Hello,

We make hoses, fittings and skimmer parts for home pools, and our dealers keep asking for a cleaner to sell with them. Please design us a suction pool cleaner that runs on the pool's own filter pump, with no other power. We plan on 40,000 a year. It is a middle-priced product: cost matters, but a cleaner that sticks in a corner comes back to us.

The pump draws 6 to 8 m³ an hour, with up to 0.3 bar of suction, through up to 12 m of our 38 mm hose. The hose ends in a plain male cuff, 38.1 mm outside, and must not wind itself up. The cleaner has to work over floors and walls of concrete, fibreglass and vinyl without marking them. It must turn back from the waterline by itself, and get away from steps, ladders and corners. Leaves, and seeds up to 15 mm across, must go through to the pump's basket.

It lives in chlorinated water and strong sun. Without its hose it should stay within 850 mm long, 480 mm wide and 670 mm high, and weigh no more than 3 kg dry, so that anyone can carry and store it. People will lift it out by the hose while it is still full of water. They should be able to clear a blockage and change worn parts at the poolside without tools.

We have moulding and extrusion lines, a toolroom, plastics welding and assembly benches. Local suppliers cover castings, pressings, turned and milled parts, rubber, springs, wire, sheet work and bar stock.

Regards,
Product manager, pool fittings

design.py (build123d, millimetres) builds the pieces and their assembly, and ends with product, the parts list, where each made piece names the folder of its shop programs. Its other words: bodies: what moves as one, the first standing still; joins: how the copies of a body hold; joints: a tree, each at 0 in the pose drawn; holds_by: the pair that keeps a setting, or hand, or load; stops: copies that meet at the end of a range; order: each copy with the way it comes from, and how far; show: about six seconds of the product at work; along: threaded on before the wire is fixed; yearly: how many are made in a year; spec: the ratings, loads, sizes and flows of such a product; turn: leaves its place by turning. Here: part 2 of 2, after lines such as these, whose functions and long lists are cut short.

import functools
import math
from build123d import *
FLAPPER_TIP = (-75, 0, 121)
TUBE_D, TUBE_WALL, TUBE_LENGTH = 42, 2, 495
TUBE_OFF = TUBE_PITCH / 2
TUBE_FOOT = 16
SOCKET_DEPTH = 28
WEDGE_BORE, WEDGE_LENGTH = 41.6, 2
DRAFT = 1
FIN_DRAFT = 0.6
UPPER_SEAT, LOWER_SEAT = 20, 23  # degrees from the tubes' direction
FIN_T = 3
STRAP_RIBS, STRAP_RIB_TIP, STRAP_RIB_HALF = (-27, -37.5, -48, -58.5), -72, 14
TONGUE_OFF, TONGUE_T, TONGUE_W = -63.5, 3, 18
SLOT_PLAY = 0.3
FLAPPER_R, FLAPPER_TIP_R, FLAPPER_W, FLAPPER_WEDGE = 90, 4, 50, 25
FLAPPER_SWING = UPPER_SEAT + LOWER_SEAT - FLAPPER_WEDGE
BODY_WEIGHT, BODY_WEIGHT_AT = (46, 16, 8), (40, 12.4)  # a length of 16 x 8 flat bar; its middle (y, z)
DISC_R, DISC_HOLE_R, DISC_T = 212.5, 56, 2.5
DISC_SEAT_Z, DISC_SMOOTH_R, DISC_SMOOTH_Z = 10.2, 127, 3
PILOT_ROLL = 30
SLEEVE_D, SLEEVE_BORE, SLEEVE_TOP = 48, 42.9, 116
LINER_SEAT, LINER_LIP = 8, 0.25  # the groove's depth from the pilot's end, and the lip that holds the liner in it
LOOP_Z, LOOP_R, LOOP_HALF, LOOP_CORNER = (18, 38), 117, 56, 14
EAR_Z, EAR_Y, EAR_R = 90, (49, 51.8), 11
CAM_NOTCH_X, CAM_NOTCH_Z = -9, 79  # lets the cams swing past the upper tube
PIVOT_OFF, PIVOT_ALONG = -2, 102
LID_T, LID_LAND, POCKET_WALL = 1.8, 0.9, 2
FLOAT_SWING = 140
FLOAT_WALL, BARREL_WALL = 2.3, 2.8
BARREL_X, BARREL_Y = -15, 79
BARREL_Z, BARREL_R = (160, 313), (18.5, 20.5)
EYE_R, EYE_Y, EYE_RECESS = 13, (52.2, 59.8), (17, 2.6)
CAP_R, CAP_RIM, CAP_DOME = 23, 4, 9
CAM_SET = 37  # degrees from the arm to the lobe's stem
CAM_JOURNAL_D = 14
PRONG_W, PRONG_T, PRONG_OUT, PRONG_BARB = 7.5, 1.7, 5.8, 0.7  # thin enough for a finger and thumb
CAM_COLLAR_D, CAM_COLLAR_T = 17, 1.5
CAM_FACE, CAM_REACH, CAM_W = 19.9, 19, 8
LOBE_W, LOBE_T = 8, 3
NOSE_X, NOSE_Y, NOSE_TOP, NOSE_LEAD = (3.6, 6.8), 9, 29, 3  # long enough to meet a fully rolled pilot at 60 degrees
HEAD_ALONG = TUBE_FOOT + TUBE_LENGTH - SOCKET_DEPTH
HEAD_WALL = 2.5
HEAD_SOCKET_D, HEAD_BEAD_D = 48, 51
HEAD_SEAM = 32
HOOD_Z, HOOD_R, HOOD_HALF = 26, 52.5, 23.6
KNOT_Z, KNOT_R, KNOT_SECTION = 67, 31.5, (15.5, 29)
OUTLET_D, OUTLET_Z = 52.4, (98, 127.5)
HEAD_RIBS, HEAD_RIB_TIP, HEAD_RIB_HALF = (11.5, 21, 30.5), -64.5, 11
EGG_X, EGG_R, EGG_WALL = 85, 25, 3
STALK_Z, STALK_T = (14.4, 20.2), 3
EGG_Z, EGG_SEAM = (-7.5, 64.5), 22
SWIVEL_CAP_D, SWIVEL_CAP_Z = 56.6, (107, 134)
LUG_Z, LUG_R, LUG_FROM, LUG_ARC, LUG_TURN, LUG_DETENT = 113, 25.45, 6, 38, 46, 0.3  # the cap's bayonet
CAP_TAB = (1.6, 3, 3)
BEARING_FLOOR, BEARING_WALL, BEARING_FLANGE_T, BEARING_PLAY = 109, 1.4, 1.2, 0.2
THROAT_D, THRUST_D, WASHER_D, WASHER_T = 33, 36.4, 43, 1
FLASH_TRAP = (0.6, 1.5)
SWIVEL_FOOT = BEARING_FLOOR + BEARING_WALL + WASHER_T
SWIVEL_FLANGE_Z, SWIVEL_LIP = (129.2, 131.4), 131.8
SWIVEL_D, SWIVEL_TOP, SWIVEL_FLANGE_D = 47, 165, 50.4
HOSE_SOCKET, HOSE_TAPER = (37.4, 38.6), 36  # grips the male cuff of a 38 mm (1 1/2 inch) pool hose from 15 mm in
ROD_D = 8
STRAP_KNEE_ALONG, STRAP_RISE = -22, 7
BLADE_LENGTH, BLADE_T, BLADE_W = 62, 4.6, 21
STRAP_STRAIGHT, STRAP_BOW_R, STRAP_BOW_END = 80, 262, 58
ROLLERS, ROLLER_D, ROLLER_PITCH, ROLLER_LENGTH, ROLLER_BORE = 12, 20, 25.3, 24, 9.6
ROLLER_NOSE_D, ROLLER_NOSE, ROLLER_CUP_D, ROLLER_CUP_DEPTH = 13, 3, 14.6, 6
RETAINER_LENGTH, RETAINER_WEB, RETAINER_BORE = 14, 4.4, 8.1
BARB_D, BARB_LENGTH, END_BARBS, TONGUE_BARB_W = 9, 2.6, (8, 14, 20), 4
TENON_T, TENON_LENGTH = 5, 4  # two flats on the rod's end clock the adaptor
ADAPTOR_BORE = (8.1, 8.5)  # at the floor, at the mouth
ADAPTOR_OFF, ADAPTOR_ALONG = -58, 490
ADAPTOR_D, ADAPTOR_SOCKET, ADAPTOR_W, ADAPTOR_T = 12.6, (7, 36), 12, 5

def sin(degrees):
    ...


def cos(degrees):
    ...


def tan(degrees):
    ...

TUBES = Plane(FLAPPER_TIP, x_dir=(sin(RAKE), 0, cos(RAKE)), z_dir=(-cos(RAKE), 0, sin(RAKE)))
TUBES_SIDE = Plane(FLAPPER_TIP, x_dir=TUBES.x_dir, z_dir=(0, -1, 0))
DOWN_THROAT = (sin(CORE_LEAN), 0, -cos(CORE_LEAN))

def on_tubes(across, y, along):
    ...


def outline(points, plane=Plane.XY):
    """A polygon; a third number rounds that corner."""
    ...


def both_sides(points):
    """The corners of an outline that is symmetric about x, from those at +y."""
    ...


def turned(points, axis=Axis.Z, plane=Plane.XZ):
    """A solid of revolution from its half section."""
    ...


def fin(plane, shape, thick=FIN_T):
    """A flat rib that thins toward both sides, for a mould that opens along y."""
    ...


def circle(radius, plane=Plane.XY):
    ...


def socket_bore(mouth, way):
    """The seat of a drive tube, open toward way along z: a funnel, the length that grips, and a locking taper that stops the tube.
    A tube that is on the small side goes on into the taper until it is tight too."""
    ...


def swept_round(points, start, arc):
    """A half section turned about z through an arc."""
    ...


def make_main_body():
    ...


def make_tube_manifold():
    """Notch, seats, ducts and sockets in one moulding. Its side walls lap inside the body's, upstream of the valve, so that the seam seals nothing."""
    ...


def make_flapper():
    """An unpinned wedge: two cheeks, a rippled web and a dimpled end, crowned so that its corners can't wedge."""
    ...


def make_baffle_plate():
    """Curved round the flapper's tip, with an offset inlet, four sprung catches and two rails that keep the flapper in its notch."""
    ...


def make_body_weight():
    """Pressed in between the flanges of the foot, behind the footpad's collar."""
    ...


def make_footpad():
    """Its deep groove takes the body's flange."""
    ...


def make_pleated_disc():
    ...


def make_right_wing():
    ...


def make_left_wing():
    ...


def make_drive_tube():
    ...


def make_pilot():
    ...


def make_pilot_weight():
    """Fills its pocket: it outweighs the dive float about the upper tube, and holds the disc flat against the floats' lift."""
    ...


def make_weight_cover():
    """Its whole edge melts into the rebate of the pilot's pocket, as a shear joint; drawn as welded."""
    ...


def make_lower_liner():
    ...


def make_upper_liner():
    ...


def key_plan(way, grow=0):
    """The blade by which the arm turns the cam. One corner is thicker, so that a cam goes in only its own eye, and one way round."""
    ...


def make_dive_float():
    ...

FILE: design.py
def make_float_cap():
    spigot = BARREL_R[1] - BARREL_WALL - 0.05
    with BuildPart() as cap:
        add(turned([(spigot - 1.9, -5), (spigot - 0.6, -5), (spigot - 0.1, -4.3), (spigot, 0), (CAP_R, 0), (CAP_R, 1.6),
                    (CAP_R - 0.1, CAP_RIM - 0.8, 1),
                    (CAP_R - 2.5, CAP_RIM - 0.8), (CAP_R - 2.8, CAP_RIM + 1.4, 1.5), (8, CAP_DOME, 30), (0, CAP_DOME), (0, CAP_DOME - FLOAT_WALL),
                    (7.6, CAP_DOME - FLOAT_WALL, 28), (spigot - 2.1, CAP_RIM + 0.3, 1)]))
    return cap.part


def cam_key(way):
    collar, catch = EAR_Y[0] - 0.1, EYE_Y[1] - EYE_RECESS[1]
    with BuildPart() as key:
        extrude(outline(key_plan(way, 0.06), Plane.XY.offset(collar - 0.5)), catch - collar + 0.5, dir=(0, 0, 1), taper=FIN_DRAFT)
        chamfer(key.edges().group_by(Axis.Z)[-1], 0.5)
    return key.part


def cam_slot(way):
    """Frees a prong on each side of the key."""
    root, half = EAR_Y[0] - 0.1, PRONG_OUT - PRONG_T
    with BuildPart() as slot:
        extrude(outline([(0.06 - half, root, 0.5), (half - 0.06, root, 0.5), (half + 0.08, EYE_Y[1] + 2), (-half - 0.08, EYE_Y[1] + 2)], Plane.YZ),
                PRONG_W / 2 + 0.2, both=True)
        add(cam_key(way), mode=Mode.SUBTRACT)
    return slot.part


def cam_skin(way):
    """A snap shaft, a collar and a rimmed stem with a curved lobe; z runs outward from between the tubes."""
    collar, shoulder = EAR_Y[0] - 0.1, EYE_Y[0] - 0.1
    root, catch = collar - CAM_COLLAR_T, EYE_Y[1] - EYE_RECESS[1] + 0.1
    barb = PRONG_OUT + PRONG_BARB
    prong = [(PRONG_OUT, collar), (PRONG_OUT, catch), (barb, catch), (barb, catch + 0.8), (PRONG_OUT - 0.5, catch + 3.1)]
    with BuildPart() as prongs:
        extrude(outline([*prong, *[(-y, z) for y, z in reversed(prong)]], Plane.YZ), PRONG_W / 2, both=True)
        add(turned([(0, collar), (CAM_JOURNAL_D / 2, collar), (CAM_JOURNAL_D / 2, catch + 0.8), (PRONG_OUT - 0.2, catch + 3.2), (0, catch + 3.2)]),
            mode=Mode.INTERSECT)
    with BuildPart() as cam:
        # the journal runs in the pilot's ear on two arcs, and leaves the prongs free between them
        extrude(circle(CAM_JOURNAL_D / 2, Plane.XY.offset(collar)), shoulder - collar)
        Box(PRONG_W + 2, CAM_COLLAR_D, 2 * EYE_Y[1], mode=Mode.SUBTRACT)
        add(turned([(0, root - 0.2), (CAM_COLLAR_D / 2, root), (CAM_COLLAR_D / 2, collar - 0.05), (CAM_JOURNAL_D / 2 + 0.1, collar), (0, collar)]))
        add([cam_key(way), prongs.part])
        # the stem
        stem = [(-3, root + 0.5), (7, root + 0.5), (CAM_REACH, 37, 12), (CAM_REACH, CAM_FACE + 0.2, 2.5),
                (CAM_REACH - LOBE_W, CAM_FACE + 0.2, 2.5), (6.5, 37.5, 20)]
        extrude(outline(stem, Plane.XZ), CAM_W / 2, both=True, taper=DRAFT)
        hollow = [(0.2, root - 1, 0.4), (6.3, root - 1, 1), (CAM_REACH - 1.8, 36.2, 10), (CAM_REACH - 1.8, CAM_FACE + 3.2, 1),
                  (CAM_REACH - 7.2, CAM_FACE + 3.2, 1), (8.1, 38.4, 20)]
        for side in (1, -1):
            extrude(outline(hollow, Plane.XZ.offset(side * 1.1)), CAM_W / 2, dir=(0, -side, 0), taper=-DRAFT, mode=Mode.SUBTRACT)
        # In a dive the nose pushes a rolled pilot back, and the lobe then holds it on the lower tube's side
        # The nose's tip stands 5 mm past the sleeve
        with BuildPart():
            band = [(sum(NOSE_X) / 2, CAM_FACE), (2 * CAM_REACH, CAM_FACE), (2 * CAM_REACH, CAM_FACE + LOBE_T), (sum(NOSE_X) / 2, CAM_FACE + LOBE_T)]
            extrude(outline(band, Plane.XZ), CAM_REACH + 1, dir=(0, way, 0), taper=FIN_DRAFT)
            Cylinder(CAM_REACH - LOBE_W, 2 * EAR_Y[0], mode=Mode.SUBTRACT)
            nose = [(NOSE_X[0], CAM_FACE, 0.8), (NOSE_X[1], CAM_FACE), (NOSE_X[1], CAM_FACE + LOBE_T), (NOSE_X[1] - NOSE_LEAD, NOSE_TOP, 0.8),
                    (NOSE_X[0] - NOSE_LEAD, NOSE_TOP, 0.8)]
            extrude(outline(nose, Plane.XZ.offset(-way * NOSE_Y)), CAM_REACH + 1 - NOSE_Y, dir=(0, way, 0), taper=DRAFT)
            Cylinder(CAM_REACH + 0.2, 2 * EAR_Y[0], mode=Mode.INTERSECT)
    return cam.part


def float_cam(way):
    with BuildPart() as cam:
        add(cam_skin(way))
        add(cam_slot(way), mode=Mode.SUBTRACT)
    return cam.part


def make_left_cam():
    return float_cam(-1)


def make_right_cam():
    return float_cam(1)


# ---------------------------------------------------------------- swivel head

def egg_half(rim, tip, radius):
    """Half section of one end of the head float, from its axis to its rim."""
    way = math.copysign(1, tip - rim)
    return [(0, tip), (radius - abs(tip - rim) * tan(FIN_DRAFT), tip, radius - 0.8), (radius, rim), (0, rim)][::int(way)]


@functools.cache
def head_base_skin():
    plate = HEAD_SEAM - SOCKET_DEPTH + 1
    r, bead = HEAD_SOCKET_D / 2, HEAD_BEAD_D / 2
    lip = HOOD_HALF - HEAD_WALL - 0.6
    with BuildPart() as base:
        socket = turned([(0, 0), (r, 0), (r, 1.6), (bead, 2), (bead, 5), (r, 5.6), (r, HEAD_SEAM - 1), (lip, HEAD_SEAM - 1),
                         (lip - 0.1, HEAD_SEAM + 2), (0, HEAD_SEAM + 2)])
        with Locations((TUBE_OFF, 0), (-TUBE_OFF, 0)):
            add(socket)
        # the plate that the shells are welded on, the tie between the sockets and a gusset
        side = [(TUBE_OFF + r + 0.4, r + 0.4, r), (21, r + 0.4, 20), (0, 33, 25), (-21, r + 0.4, 20), (-TUBE_OFF - r - 0.4, r + 0.4, r)]
        add(fin(Plane.XY.offset(HEAD_SEAM), outline(both_sides(side)), 2 * (plate - 0.6)).split(Plane.XY.offset(HEAD_SEAM), Keep.BOTTOM))
        add(fin(Plane.XY.offset(3.5), outline(both_sides([(9, 9), (-9, 9)])), 2.6))
        extrude(outline([(-7, 15), (7, 15), (7, HEAD_SEAM - 1), (-7, HEAD_SEAM - 1)], Plane.XZ), 1.2, both=True)
        for z in HEAD_RIBS:
            add(fin(Plane.XY.offset(z), outline(both_sides([(-44, HEAD_RIB_HALF + 3), (HEAD_RIB_TIP, HEAD_RIB_HALF, 3), (HEAD_RIB_TIP - 0.5, 0)]))))
        # the lower shell of the head float on its stalk
        add(Pos(EGG_X, 0) * turned(egg_half(EGG_SEAM, EGG_Z[0], EGG_R)))
        with Locations((EGG_X, 0, EGG_Z[0])):
            Cone(2.4, 1.6, 2.4, mode=Mode.SUBTRACT)
        foot, top = TUBE_OFF + r - 1.5, EGG_X - EGG_R + 1
        add([fin(Plane.XY.offset(z), outline(both_sides([(foot - 1, 7), (foot + 4, 5), (top + 0.5, 5.5)])), STALK_T) for z in STALK_Z])
        extrude(outline([(foot, 8), (foot + 5, EGG_SEAM - 7), (top + 0.4, EGG_SEAM - 8), (top, EGG_SEAM - 1), (foot + 5, EGG_SEAM - 1),
                         (foot, EGG_SEAM + 5)], Plane.XZ), 1.3, both=True)
    return base.part


def head_base_lower_rooms():
    """The tubes' seats, and the adaptor's slot with a funnel in the first rib."""
    with BuildPart() as rooms:
        seat = socket_bore(0, -1)
        with Locations((TUBE_OFF, 0), (-TUBE_OFF, 0)):
            add(seat)
        with BuildSketch(Plane.XY.offset(HEAD_SEAM)):
            with Locations((ADAPTOR_OFF, 0)):
                Rectangle(ADAPTOR_T + SLOT_PLAY, ADAPTOR_W + SLOT_PLAY)
        extrude(amount=-HEAD_SEAM, taper=-FIN_DRAFT)
        first = HEAD_RIBS[0] - FIN_T / 2
        loft([outline(both_sides([(ADAPTOR_OFF + x, y), (ADAPTOR_OFF - x, y)]), Plane.XY.offset(z))
              for z, x, y in ((0, ADAPTOR_T / 2 + 0.9, ADAPTOR_W / 2 + 2.3), (first, ADAPTOR_T / 2 + 0.8, ADAPTOR_W / 2 + 2.2),
                              (first + 2.2, ADAPTOR_T / 2, ADAPTOR_W / 2))], ruled=True)
    return rooms.part


def head_base_upper_rooms():
    """The ways up into the shells, and the inside of the float with its step."""
    bore, floor = TUBE_D / 2 - TUBE_WALL - 0.2, SOCKET_DEPTH + WEDGE_LENGTH
    with BuildPart() as rooms:
        way_up = turned([(0, floor), (bore, floor), (bore + 0.15, HEAD_SEAM + 2), (0, HEAD_SEAM + 2)])
        with Locations((TUBE_OFF, 0), (-TUBE_OFF, 0)):
            add(way_up)
        add(Pos(EGG_X, 0) * turned(egg_half(EGG_SEAM, EGG_Z[0] + EGG_WALL + 0.6, EGG_R - EGG_WALL)))
        add(Pos(EGG_X, 0) * turned([(0, EGG_SEAM - 2), (EGG_R - 1.25, EGG_SEAM - 2), (EGG_R - 1.2, EGG_SEAM), (0, EGG_SEAM)]))
    return rooms.part


def make_head_base():
    with BuildPart() as base:
        add(head_base_skin())
        add([head_base_lower_rooms(), head_base_upper_rooms()], mode=Mode.SUBTRACT)
    return base.part


def make_head_float_dome():
    with BuildPart() as dome:
        add(turned(egg_half(EGG_SEAM, EGG_Z[1], EGG_R)))
        add(turned([(0, EGG_SEAM - 1.9), (EGG_R - 1.35, EGG_SEAM - 1.9), (EGG_R - 1.25, EGG_SEAM), (0, EGG_SEAM)]))
        add(turned(egg_half(EGG_SEAM - 2, EGG_Z[1] - EGG_WALL, EGG_R - EGG_WALL - 0.05)), mode=Mode.SUBTRACT)
    return dome.part


def head_knot(inset):
    """The arch from the sockets, the ring that it passes through and the outlet, inset from their outside."""
    half, reach = HOOD_HALF - inset, HOOD_R - inset
    with BuildPart() as knot:
        with BuildSketch(Plane.XZ):
            with Locations((0, KNOT_Z + KNOT_R)):
                Ellipse(KNOT_SECTION[1] - inset, KNOT_SECTION[0] - inset)
        revolve(axis=Axis((0, 0, KNOT_Z), (1, 0, 0)))
        with BuildSketch(Plane.XY.offset(HOOD_Z)):
            with BuildLine():
                crown = ThreePointArc((reach - half + 1, -half), (reach, 0), (reach - half + 1, half))
                Polyline(crown @ 1, (0, half + 1), (0, -half - 1), crown @ 0)
            make_face()
        revolve(axis=Axis((0, 0, HOOD_Z), (0, 1, 0)))
        r, (low, top) = OUTLET_D / 2 - inset, OUTLET_Z
        add(turned([(0, low - inset / 2), (r + 0.2 * (not inset), low - inset / 2), (r, top + inset), (0, top + inset)]))
    return knot.part


def seam_strip(side, inner, outer, low, high):
    """A strip along the ring's outer seam, on one side."""
    axis = Axis((0, 0, KNOT_Z), (1, 0, 0))
    with BuildPart() as strip:
        revolve(outline([(low, side * inner), (high, side * inner), (high, side * outer), (low, side * outer)],
                        Plane.XY.offset(KNOT_Z)).rotate(axis, -42), axis, 84)
    return strip.part


def lug_section(play):
    """A lug of the swivel's cap, or its groove: the flanks lie at 45 degrees, so that the cap strips off its core."""
    r, rise = LUG_R - play, 1.4
    return [(r + rise, LUG_Z - 0.7 - rise - play), (r, LUG_Z - 0.7 - play), (r, LUG_Z + 0.7), (r + rise, LUG_Z + 0.7 + rise)]


@functools.cache
def head_shell_skin():
    rim = KNOT_R + KNOT_SECTION[0]
    with BuildPart() as shell:
        add(head_knot(0))
        add(turned([(0, KNOT_Z + rim - 1.5), (1.5, KNOT_Z + rim - 1.5), (1.1, KNOT_Z + rim + 0.8), (0, KNOT_Z + rim + 0.9)],
                   Axis((0, 0, KNOT_Z), (1, 0, 0))))
        split(bisect_by=Plane.YZ)
        split(bisect_by=Plane.XY.offset(HEAD_SEAM))
        # a tongue on one side and a groove on the other locate two like shells for welding
        add(seam_strip(1, rim - 1.4, rim - 0.4, -1.2, 0))
        # the bayonet: a lug of the cap goes down the slot, and over a detent into the groove
        entry, groove = LUG_FROM - LUG_TURN - 2, lug_section(0.1)
        add(swept_round([*groove[:2], (LUG_R - 0.1, OUTLET_Z[1] + 1), (groove[0][0], OUTLET_Z[1] + 1)], entry, LUG_ARC + 5), mode=Mode.SUBTRACT)
        add(swept_round(groove, LUG_FROM - 0.5, LUG_ARC + 1), mode=Mode.SUBTRACT)
        add(swept_round(groove, 0, LUG_FROM) - turned([(0, 0), (LUG_R + LUG_DETENT, 0), (LUG_R + LUG_DETENT, SWIVEL_TOP), (0, SWIVEL_TOP)]),
            mode=Mode.SUBTRACT)
    return shell.part


def seam_groove():
    rim = KNOT_R + KNOT_SECTION[0]
    return seam_strip(-1, rim - 1.5, rim - 0.3, 0, 1.3)


def flash_trap():
    """Room for the weld's bead where the seam runs up the outlet's bore, behind the swivel's bearing."""
    (deep, wide), bore = FLASH_TRAP, OUTLET_D / 2 - HEAD_WALL
    with BuildPart() as trap:
        extrude(outline(both_sides([(wide + deep, bore - 0.2), (wide, bore + deep), (0, bore + deep + 0.05)]), Plane.XY.offset(OUTLET_Z[1])),
                BEARING_FLOOR - 2 - OUTLET_Z[1], dir=(0, 0, 1))
    return trap.part


def make_head_shell():
    with BuildPart() as shell:
        add(head_shell_skin())
        for room in (head_knot(HEAD_WALL), seam_groove(), flash_trap()):
            add(room, mode=Mode.SUBTRACT)
    return shell.part


def make_swivel_bearing():
    """A seamless cup that hangs in the welded outlet: the swivel runs in it, and the flow washer lies on its floor."""
    top, r = OUTLET_Z[1], OUTLET_D / 2 - HEAD_WALL - 0.1
    floor, flange, bore = BEARING_FLOOR + BEARING_WALL, top + BEARING_FLANGE_T, r - BEARING_WALL
    with BuildPart() as bearing:
        add(turned([(THROAT_D / 2, BEARING_FLOOR), (r - 0.8, BEARING_FLOOR), (r - 0.2, BEARING_FLOOR + 0.6), (r, top), (SWIVEL_FLANGE_D / 2, top),
                    (SWIVEL_FLANGE_D / 2, flange), (bore + 0.4, flange), (bore, flange - 0.5), (bore - 0.2, floor), (THROAT_D / 2, floor)]))
    return bearing.part


def make_flow_washer():
    """The swivel's thrust face and loose seal."""
    with BuildPart() as washer:
        with BuildSketch():
            Circle(WASHER_D / 2)
            Circle(THROAT_D / 2, mode=Mode.SUBTRACT)
        extrude(amount=WASHER_T)
    return washer.part


def make_hose_swivel():
    """Suction seats only its narrow nose on the washer, so that the hose turns it lightly; its flange keeps it under the cap."""
    journal = OUTLET_D / 2 - HEAD_WALL - 0.1 - BEARING_WALL - BEARING_PLAY
    (low, high), flange, r = SWIVEL_FLANGE_Z, SWIVEL_FLANGE_D / 2, SWIVEL_D / 2
    tight, mouth = HOSE_SOCKET[0] / 2, HOSE_SOCKET[1] / 2
    with BuildPart() as swivel:
        add(turned([(THROAT_D / 2, SWIVEL_FOOT), (THRUST_D / 2, SWIVEL_FOOT), (THRUST_D / 2 + 0.5, SWIVEL_FOOT + 0.6), (journal - 0.8, SWIVEL_FOOT + 0.8),
                    (journal - 0.18, SWIVEL_FOOT + 1.6), (journal, low), (flange, low), (flange, high), (r, high), (r - 0.35, SWIVEL_TOP, 1),
                    (mouth + 0.8, SWIVEL_TOP), (mouth, SWIVEL_TOP - 1), (tight, SWIVEL_TOP - HOSE_TAPER), (tight - 0.2, SWIVEL_FOOT + 4),
                    (THROAT_D / 2, SWIVEL_FOOT + 2.5)]))
    return swivel.part


def make_swivel_cap():
    """Twists on by two lugs, until its two tabs stand over the head's seam; its lip traps the swivel's flange."""
    (low, top), r, bore = SWIVEL_CAP_Z, SWIVEL_CAP_D / 2, OUTLET_D / 2 + 0.05
    with BuildPart() as cap:
        add(turned([(bore + 0.7, low), (r + 0.2, low), (r - 0.1, top - 3), (r - 0.7, top - 2.6), (r - 0.8, top, 1), (SWIVEL_D / 2 + 0.35, top),
                    (SWIVEL_D / 2 + 0.3, SWIVEL_LIP), (bore, SWIVEL_LIP), (bore + 0.24, low + 0.6)]))
        add([swept_round(lug_section(0), LUG_FROM + turn, LUG_ARC) for turn in (0, 180)])
        with Locations((0, r, low), (0, -r, low)):
            Box(CAP_TAB[1], CAP_TAB[0], CAP_TAB[2], align=(Align.CENTER, Align.CENTER, Align.MIN))
    return cap.part


# ---------------------------------------------------------------- bumper strap

STRAP_KNEE = on_tubes(TONGUE_OFF, 0, STRAP_KNEE_ALONG)
ADAPTOR_KNEE = on_tubes(ADAPTOR_OFF, 0, ADAPTOR_ALONG)
BLADE = Plane(STRAP_KNEE, x_dir=(sin(STRAP_RISE), 0, cos(STRAP_RISE)), z_dir=(-cos(STRAP_RISE), 0, sin(STRAP_RISE)))


@functools.cache
def rod_path():
    """From the blade's shoulder: a straight, the bow, a tighter bend, and upright into the adaptor."""
    start, bow = BLADE.origin + BLADE.z_dir * BLADE_LENGTH, BLADE.origin + BLADE.z_dir * (BLADE_LENGTH + STRAP_STRAIGHT)
    turn = bow + Vector(sin(STRAP_RISE) - sin(STRAP_BOW_END), 0, cos(STRAP_RISE) - cos(STRAP_BOW_END)) * STRAP_BOW_R
    upright = turn + Vector(sin(STRAP_BOW_END) - 1, 0, cos(STRAP_BOW_END)) * ((turn.X - ADAPTOR_KNEE.X) / (1 - sin(STRAP_BOW_END)))
    with BuildLine() as path:
        straight = Line(start, bow)
        arc = TangentArc(bow, turn, tangent=straight % 1)
        TangentArc(turn, upright, tangent=arc % 1)
        Line(upright, ADAPTOR_KNEE - Vector(0, 0, ADAPTOR_SOCKET[0] + 2.5))
    return path.wire()


def on_rod(distance, length):
    """The place of a sleeve of that length whose middle is so far along the rod; z runs up the rod."""
    a, b, middle = (rod_path().position_at(distance + d, position_mode=PositionMode.LENGTH) for d in (-length / 2, length / 2, 0))
    return Plane((a + b + middle * 2) / 4, x_dir=(0, 1, 0), z_dir=b - a)


AT_RETAINER = on_rod(ROLLER_PITCH * ROLLERS + RETAINER_LENGTH / 2 + 0.1, RETAINER_WEB)


def rod_barb():
    """A ring on the rod, square at z = 0 and ramped above; the rollers pass over it."""
    return turned([(0, 0), (BARB_D / 2, 0), (BARB_D / 2, 0.7), (ROD_D / 2 - 0.1, BARB_LENGTH), (0, BARB_LENGTH)])


def tenon_flats(end, play):
    """What is taken off each side of the rod's end, and left standing in the adaptor's socket."""
    half = TENON_T / 2 + play
    with BuildPart() as flats:
        for way in (1, -1):
            corners = [(half, 1), (half + 0.1, play - TENON_LENGTH), (ROD_D, play - 1 - TENON_LENGTH), (ROD_D, 1)]
            extrude(outline([(way * y, z) for y, z in corners], Plane(end, x_dir=(0, 1, 0), z_dir=(1, 0, 0))), ROD_D, both=True)
    return flats.part


def make_bumper_strap():
    catch, half = STRAP_RIBS[-1] - FIN_T / 2 - 0.2, TONGUE_T / 2
    knee, tip = STRAP_KNEE_ALONG + 0.6, catch - 4
    with BuildPart() as strap:
        sweep(circle(ROD_D / 2, BLADE.offset(BLADE_LENGTH)), rod_path())
        # the retainer snaps in between two barbs, and three grip the adaptor
        add([AT_RETAINER.location * Rot(turn, 0, 0) * Pos(0, 0, RETAINER_WEB / 2 + 0.2) * rod_barb() for turn in (0, 180)])
        add([Pos(rod_path() @ 1 - (0, 0, below)) * rod_barb() for below in END_BARBS])
        add(tenon_flats(rod_path() @ 1, 0), mode=Mode.SUBTRACT)
        # the shoulder that the rollers stand on, running out into the flat blade
        add(BLADE * turned([(0, BLADE_LENGTH - 22), (ROD_D / 2 - 2, BLADE_LENGTH - 22), (ROD_D / 2 + 0.5, BLADE_LENGTH - 3),
                            (ROLLER_D / 2 - 1, BLADE_LENGTH - 2.6), (ROLLER_D / 2 - 1, BLADE_LENGTH - 0.1), (0, BLADE_LENGTH + 0.2)]))
        loft([outline(both_sides([(t / 2, 0), (t / 2 - 0.2, w / 2), (0.2 - t / 2, w / 2), (-t / 2, 0)]), BLADE.offset(z))
              for z, t, w in ((-1, TONGUE_T + 0.4, BLADE_W), (BLADE_LENGTH - 1, BLADE_T, ROLLER_D - 3))])
        # the tongue, with a barb behind the last rib that is narrow enough for a hand to push through
        tongue = [(half, knee), (half, catch - 1), (half - 0.7, tip)]
        barb = [(half + 0.8, catch), (half + 0.8, catch - 0.6), (half - 0.8, tip + 0.3)]
        for edge, width in ((tongue, TONGUE_W), (barb, TONGUE_BARB_W)):
            corners = [*[(TONGUE_OFF + x, z) for x, z in edge], *[(TONGUE_OFF - x, z) for x, z in reversed(edge)]]
            extrude(outline(corners, TUBES_SIDE), width / 2, both=True, taper=FIN_DRAFT)
    return strap.part


def make_roller():
    """Its nose nests in the next one's cup, so that the stack follows the bow."""
    r, bore, half = ROLLER_D / 2, ROLLER_BORE / 2, ROLLER_LENGTH / 2
    with BuildPart() as roller:
        add(turned([(ROLLER_CUP_D / 2, -half), (r, -half), (r - 0.3, half, 0.8), (ROLLER_NOSE_D / 2, half),
                    (ROLLER_NOSE_D / 2 - 0.4, half + ROLLER_NOSE),
                    (bore + 0.2, half + ROLLER_NOSE), (bore, ROLLER_CUP_DEPTH - half), (ROLLER_CUP_D / 2 - 0.3, ROLLER_CUP_DEPTH - half)]))
    return roller.part


def make_roller_retainer():
    r, cup, bore = ROLLER_D / 2, ROLLER_CUP_D / 2, RETAINER_BORE / 2
    half, web = RETAINER_LENGTH / 2, RETAINER_WEB / 2
    with BuildPart() as retainer:
        add(turned([(cup, -half), (r, -half), (r - 0.2, half, 0.8), (cup, half), (cup - 0.2, web), (bore, web), (bore, 0.4 - web),
                    (bore + 0.3, -web), (cup - 0.2, -web)]))
    return retainer.part


def adaptor_bore():
    floor, mouth = -ADAPTOR_SOCKET[0] - 2.5, -ADAPTOR_SOCKET[1]
    bore = turned([(0, floor), (ADAPTOR_BORE[0] / 2, floor), (ADAPTOR_BORE[1] / 2, mouth + 1), (BARB_D / 2 + 0.2, mouth), (0, mouth)])
    return bore - tenon_flats((0, 0, floor), 0.1)


def adaptor_skin():
    """An upright socket for the rod, bent to a blade that is solid through the first of the head's ribs, then split from the second to catch behind the third."""
    catch, half, r = HEAD_ALONG + HEAD_SEAM - ADAPTOR_ALONG + 0.1, ADAPTOR_T / 2, ADAPTOR_D / 2
    stop = HEAD_ALONG + HEAD_RIBS[0] - FIN_T / 2 - ADAPTOR_ALONG - 0.3
    fork = HEAD_ALONG + HEAD_RIBS[1] - ADAPTOR_ALONG
    prong = [(half - 0.2, 0), (half, stop - 1.4), (half + 0.8, stop - 1.2), (half + 0.8, stop), (half, stop), (half, catch), (half + 0.65, catch),
             (half - 0.5, catch + 3), (0.75, catch + 3), (0.75, fork, 0.6)]
    top, mouth = -ADAPTOR_SOCKET[0], -ADAPTOR_SOCKET[1]
    with BuildPart() as adaptor:
        extrude(outline([*prong, *[(-x, *rest) for x, *rest in reversed(prong)]], Plane((0, 0, 0), x_dir=TUBES.x_dir, z_dir=(0, -1, 0))), ADAPTOR_W / 2,
                both=True, taper=FIN_DRAFT)
        extrude(outline([(-half, top - 1), (half, top - 1), (half, 1), (0.5, 3), (-half, 0)], Plane.XZ), ADAPTOR_W / 2 - 1, both=True,
                taper=FIN_DRAFT)
        add(turned([(0, top), (r - 1, top), (r, top - 1.5), (r, mouth), (0, mouth)]))
    return adaptor.part


def make_bumper_adaptor():
    with BuildPart() as adaptor:
        add(adaptor_skin())
        add(adaptor_bore(), mode=Mode.SUBTRACT)
    return adaptor.part


# ---------------------------------------------------------------- assembly

AT_TUBES = TUBES.location
AT_PILOT = AT_TUBES * Pos(TUBE_OFF, 0, 0)
AT_FLOAT = AT_TUBES * Pos(PIVOT_OFF, 0, PIVOT_ALONG)
AT_HEAD = AT_TUBES * Pos(0, 0, HEAD_ALONG)
AT_ROLLERS = [on_rod(ROLLER_PITCH * k + ROLLER_LENGTH / 2 + 0.3, ROLLER_LENGTH) for k in range(ROLLERS)]
AT_CAMS = [AT_FLOAT * Plane((0, 0, 0), x_dir=(sin(CAM_SET), 0, cos(CAM_SET)), z_dir=(0, way, 0)).location for way in (-1, 1)]

if __name__ == "__main__":
    tube, weight, cap, shell, roller = make_drive_tube(), make_body_weight(), make_float_cap(), make_head_shell(), make_roller()
    assembly = Compound(children=[
        Location() * make_main_body(),  # Main body-1
        AT_TUBES * make_tube_manifold(),  # Tube manifold-1
        AT_TUBES * Rot(0, LOWER_SEAT - FLAPPER_WEDGE / 2, 0) * make_flapper(),  # Flapper-1
        AT_TUBES * make_baffle_plate(),  # Baffle plate-1
        *[Pos(0, way * BODY_WEIGHT_AT[0], BODY_WEIGHT_AT[1]) * weight for way in (1, -1)],  # Body weight
        Location() * make_footpad(),  # Footpad-1
        Location() * make_pleated_disc(),  # Pleated disc-1
        Location() * make_left_wing(),  # Left wing-1
        Location() * make_right_wing(),  # Right wing-1
        *[AT_TUBES * Pos(way * TUBE_OFF, 0, TUBE_FOOT) * tube for way in (1, -1)],  # Drive tube
        AT_PILOT * make_pilot(),  # Pilot-1
        AT_PILOT * Pos(0, 0, LOOP_Z[0] + LID_T) * make_pilot_weight(),  # Pilot weight-1
        AT_PILOT * Pos(0, 0, LOOP_Z[0]) * make_weight_cover(),  # Weight cover-1
        AT_PILOT * Pos(0, 0, LOOP_Z[0] + LINER_SEAT) * Rot(180, 0, 0) * make_lower_liner(),  # Lower liner-1
        AT_PILOT * Pos(0, 0, SLEEVE_TOP - LINER_SEAT) * make_upper_liner(),  # Upper liner-1
        AT_FLOAT * make_dive_float(),  # Dive float-1
        *[AT_FLOAT * Pos(BARREL_X, way * BARREL_Y, BARREL_Z[1]) * cap for way in (-1, 1)],  # Float cap
        AT_CAMS[0] * make_left_cam(),  # Left cam-1
        AT_CAMS[1] * make_right_cam(),  # Right cam-1
        AT_HEAD * make_head_base(),  # Head base-1
        AT_HEAD * Pos(EGG_X, 0, 0) * make_head_float_dome(),  # Head float dome-1
        *[AT_HEAD * Rot(0, 0, turn) * shell for turn in (0, 180)],  # Head shell
        AT_HEAD * make_swivel_bearing(),  # Swivel bearing-1
        AT_HEAD * Pos(0, 0, SWIVEL_FOOT - WASHER_T) * make_flow_washer(),  # Flow washer-1
        AT_HEAD * make_hose_swivel(),  # Hose swivel-1
        AT_HEAD * make_swivel_cap(),  # Swivel cap-1
        Location() * make_bumper_strap(),  # Bumper strap-1
        *[place.location * roller for place in AT_ROLLERS],  # Roller
        AT_RETAINER.location * make_roller_retainer(),  # Roller retainer-1
        Pos(ADAPTOR_KNEE) * make_bumper_adaptor(),  # Bumper adaptor-1
    ])


def made(name, material, finish):
    return {name: {"folder": name.lower().replace(" ", "_"), "material": material, "finish": finish}}

SKY, ROYAL, MID_BLUE = "#5cc4e8 plastic", "#0a48c4 plastic", "#0560c4 plastic"
UP_TUBES, DOWN_TUBES = tuple(TUBES.z_dir), tuple(-TUBES.z_dir)
ROLLER_NAMES = [f"Roller-{k + 1}" for k in range(ROLLERS)]

product = {
    "name": "Twin-tube suction pool cleaner",
    "yearly": 40000,
    "pieces": {
        **made("Main body", "ASA", SKY),
        **made("Tube manifold", "ASA", SKY),
        **made("Flapper", "TPU", "#6a3aa0 plastic"),
        **made("Baffle plate", "HDPE", SKY),
        **made("Body weight", "stainless steel 316", "stainless steel"),
        **made("Footpad", "TPU", "#14142c plastic"),
        **made("Pleated disc", "TPU", ROYAL),  # 80 Shore A
        **made("Left wing", "TPU", SKY),  # 95 Shore A: a knock folds it, and it springs back
        **made("Right wing", "TPU", SKY),
        **made("Drive tube", "PVC", MID_BLUE),
        **made("Pilot", "PP", ROYAL),
        **made("Pilot weight", "brass CC754S", "brass"),
        **made("Weight cover", "PP", ROYAL),
        **made("Lower liner", "PTFE", "white plastic"),
        **made("Upper liner", "PTFE", "white plastic"),
        **made("Dive float", "PP", ROYAL),
        **made("Float cap", "PP", ROYAL),
        **made("Left cam", "PP", ROYAL),
        **made("Right cam", "PP", ROYAL),
        **made("Head base", "ASA", SKY),
        **made("Head float dome", "ASA", SKY),
        **made("Head shell", "ASA", SKY),
        **made("Swivel bearing", "HDPE", "white plastic"),
        **made("Flow washer", "PTFE", "white plastic"),
        **made("Hose swivel", "PP", SKY),
        **made("Swivel cap", "PP", SKY),
        **made("Bumper strap", "TPU", "#2fb4dc plastic"),  # 60 Shore D
        **made("Roller", "HDPE", ROYAL),
        **made("Roller retainer", "HDPE", ROYAL),
        **made("Bumper adaptor", "ASA", SKY),
    },
    # It stands on its footpad under water, where it sinks by about 270 g; in air the soft disc lets it lean back on its rollers
    "bodies": {
        "frame": ["Main body-1"],
        "disc": ["Pleated disc-1"],
        "flapper": ["Flapper-1"],
        "pilot": ["Pilot-1", "Pilot weight-1", "Weight cover-1", "Lower liner-1", "Upper liner-1"],
        "dive float": ["Dive float-1", "Float cap-1", "Float cap-2", "Left cam-1", "Right cam-1"],
        "swivel": ["Hose swivel-1"],
        **{f"roller {k + 1}": [name] for k, name in enumerate(ROLLER_NAMES)},
    },
    "joins": [
        ["Tube manifold-1", "Main body-1", "glue"],  # solvent cement on both side laps
        *[[f"Body weight-{k}", "Main body-1", "press"] for k in (1, 2)],
        ["Baffle plate-1", "Main body-1", "snap"],
        ["Footpad-1", "Main body-1", "snap"],
        ["Left wing-1", "Right wing-1", "snap"],
        # dry: head, tubes and pilot come off for clearing and as spares
        *[[tube, end, "press"] for tube in ("Drive tube-1", "Drive tube-2") for end in ("Tube manifold-1", "Head base-1")],
        ["Pilot-1", "Tube manifold-1", "snap"],  # under the hook, where it is free to roll
        ["Weight cover-1", "Pilot-1", "weld"],
        *[[ring, "Pilot-1", "snap"] for ring in ("Lower liner-1", "Upper liner-1")],
        *[[f"Float cap-{k}", "Dive float-1", "weld"] for k in (1, 2)],
        *[[cam, "Dive float-1", "snap"] for cam in ("Left cam-1", "Right cam-1")],
        ["Head shell-1", "Head shell-2", "weld"],
        *[[f"Head shell-{k}", "Head base-1", "weld"] for k in (1, 2)],
        ["Head float dome-1", "Head base-1", "weld"],
        *[["Swivel cap-1", f"Head shell-{k}", "snap"] for k in (1, 2)],
        ["Bumper strap-1", "Tube manifold-1", "snap"],
        ["Roller retainer-1", "Bumper strap-1", "snap"],
        ["Bumper adaptor-1", "Bumper strap-1", "press"],  # on the rod's three barbs
        ["Bumper adaptor-1", "Head base-1", "snap"],
    ],
    # No axis has a motor, and there is no cable or board: the pool's pump, buoyancy and the floor move them.
    "joints": [
        {"name": "disc spin", "type": "hinge", "on": "frame", "moves": "disc", "at": [0, 0, DISC_SEAT_Z + DISC_T], "axis": [0, 0, 1]},
        # the flapper has no pin: its tip rocks in the notch, with 0.4 mm of play above the baffle's rails
        {"name": "flapper rock", "type": "hinge", "on": "frame", "moves": "flapper", "at": FLAPPER_TIP, "axis": [0, -1, 0],
         "range": [0, FLAPPER_SWING], "holds_by": "load"},
        {"name": "pilot roll", "type": "hinge", "on": "frame", "moves": "pilot", "at": on_tubes(TUBE_OFF, 0, CAM_NOTCH_Z), "axis": UP_TUBES,
         "range": [-PILOT_ROLL, PILOT_ROLL], "holds_by": "load"},
        {"name": "float pitch", "type": "hinge", "on": "pilot", "moves": "dive float", "at": on_tubes(PIVOT_OFF, 0, PIVOT_ALONG), "axis": [0, 1, 0],
         "range": [0, FLOAT_SWING], "holds_by": "load"},
        {"name": "hose swivel", "type": "hinge", "on": "frame", "moves": "swivel", "at": on_tubes(0, 0, HEAD_ALONG + OUTLET_Z[1]), "axis": UP_TUBES},
        *[{"name": f"roller {k + 1}", "type": "hinge", "on": "frame", "moves": f"roller {k + 1}", "at": place.origin, "axis": place.z_dir} for k,
          place in enumerate(AT_ROLLERS)],
    ],
    "stops": [
        {"joint": "flapper rock", "at": 0, "between": ["Flapper-1", "Tube manifold-1"]},
        {"joint": "flapper rock", "at": FLAPPER_SWING, "between": ["Flapper-1", "Tube manifold-1"]},
        {"joint": "pilot roll", "at": -PILOT_ROLL, "between": ["Pilot-1", "Tube manifold-1"]},
        {"joint": "pilot roll", "at": PILOT_ROLL, "between": ["Pilot-1", "Tube manifold-1"]},
        {"joint": "float pitch", "at": 0, "between": ["Dive float-1", "Drive tube-1"]},
        {"joint": "float pitch", "at": FLOAT_SWING, "between": ["Dive float-1", "Tube manifold-1"]},
    ],
    "order": [
        {"put": ["Main body-1"]},
        {"put": ["Tube manifold-1"], "from": [-1, 0, 0], "travel": 110},
        {"put": ["Flapper-1"], "from": DOWN_THROAT, "travel": 140},
        {"put": ["Baffle plate-1"], "from": DOWN_THROAT, "travel": 100},
        {"put": ["Body weight-1"], "from": [0, 1, 0], "travel": 35},
        {"put": ["Body weight-2"], "from": [0, -1, 0], "travel": 35},
        {"put": ["Pleated disc-1"], "from": [0, 0, -1], "travel": 25},
        {"put": ["Footpad-1"], "from": [0, 0, -1], "travel": 25},
        {"put": ["Left wing-1"], "from": [0, -1, 0], "travel": 70},
        {"put": ["Right wing-1"], "from": [0, 1, 0], "travel": 70},
        {"group": "strap", "steps": [
            {"put": ["Bumper strap-1"]},
            *[{"put": [name], "along": "Bumper strap-1"} for name in (*ROLLER_NAMES, "Roller retainer-1")],
            {"put": ["Bumper adaptor-1"], "from": [0, 0, 1], "travel": 30}]},
        {"put": ["@strap"], "from": UP_TUBES, "travel": 95},
        {"group": "steering", "steps": [
            {"put": ["Pilot-1"]},
            {"put": ["Pilot weight-1"], "from": DOWN_TUBES, "travel": 25},
            {"put": ["Weight cover-1"], "from": DOWN_TUBES, "travel": 10},
            {"group": "float", "steps": [{"put": ["Dive float-1"]}, {"put": ["Float cap-1", "Float cap-2"], "from": UP_TUBES, "travel": 12}]},
            {"put": ["@float"], "from": UP_TUBES, "travel": 35},
            {"put": ["Left cam-1"], "path": [[0, 14, 0], TUBES.x_dir * -40]},
            {"put": ["Right cam-1"], "path": [[0, -14, 0], TUBES.x_dir * -40]},
            # after the cams, whose way in the upper liner closes
            {"put": ["Lower liner-1"], "from": DOWN_TUBES, "travel": 25},
            {"put": ["Upper liner-1"], "from": UP_TUBES, "travel": 25}]},
        {"put": ["@steering"], "path": [TUBES.z_dir * 45, TUBES.x_dir * 160]},
        {"put": ["Drive tube-1", "Drive tube-2"], "from": UP_TUBES, "travel": 420},
        {"group": "head", "steps": [
            {"put": ["Head base-1"]},
            {"put": ["Head float dome-1"], "from": UP_TUBES, "travel": 15},
            {"group": "knot", "steps": [{"put": ["Head shell-2"]}, {"put": ["Head shell-1"], "from": TUBES.x_dir, "travel": 15}]},
            {"put": ["@knot"], "from": UP_TUBES, "travel": 45},
            {"put": ["Swivel bearing-1"], "from": UP_TUBES, "travel": 25},
            {"put": ["Flow washer-1"], "from": UP_TUBES, "travel": 25},
            {"put": ["Hose swivel-1"], "from": UP_TUBES, "travel": 25},
            {"put": ["Swivel cap-1"], "turn": {"at": on_tubes(0, 0, HEAD_ALONG), "axis": UP_TUBES, "angle": -LUG_TURN}, "from": UP_TUBES, "travel": 70}]},
        {"put": ["@head"], "from": UP_TUBES, "travel": 50},
    ],
    "show": [
        {"move": {"float pitch": 45}, "seconds": 1},  # under water the float stands upright
        *[{"move": {"flapper rock": FLAPPER_SWING * (k % 2), "disc spin": 10 * k, "hose swivel": 30 * k}, "seconds": 0.2, "steady": True}
          for k in range(1, 7)],
        {"move": {"float pitch": 5, "pilot roll": 25, "flapper rock": FLAPPER_SWING, **{f"roller {k + 1}": 180 for k in range(ROLLERS)}},
         "seconds": 1},  # up the wall
        {"move": {"pilot roll": 0, "flapper rock": 0, "disc spin": 90, "hose swivel": 270}, "seconds": 0.7},
        {"move": {"float pitch": 130, "flapper rock": FLAPPER_SWING}, "seconds": 1.2},  # the dive: the cams centre the pilot
        {"move": {"float pitch": 45, "flapper rock": 0, "disc spin": 120, "hose swivel": 360}, "seconds": 1},
    ],
    "spec": {
        "size": [762, 425, 595],
        "grams": 2400,
        # the pump draws through either tube in turn; the 0.3 bar are suction, not pressure
        "flows": [{"of": "water", "bar": 0.3, "in": [5, 0, 6], "out": on_tubes(0, 0, HEAD_ALONG + SWIVEL_TOP - 5), "open": {"flapper rock": seat},
                   "bore": 15} for seat in (0, FLAPPER_SWING)],
    },
}
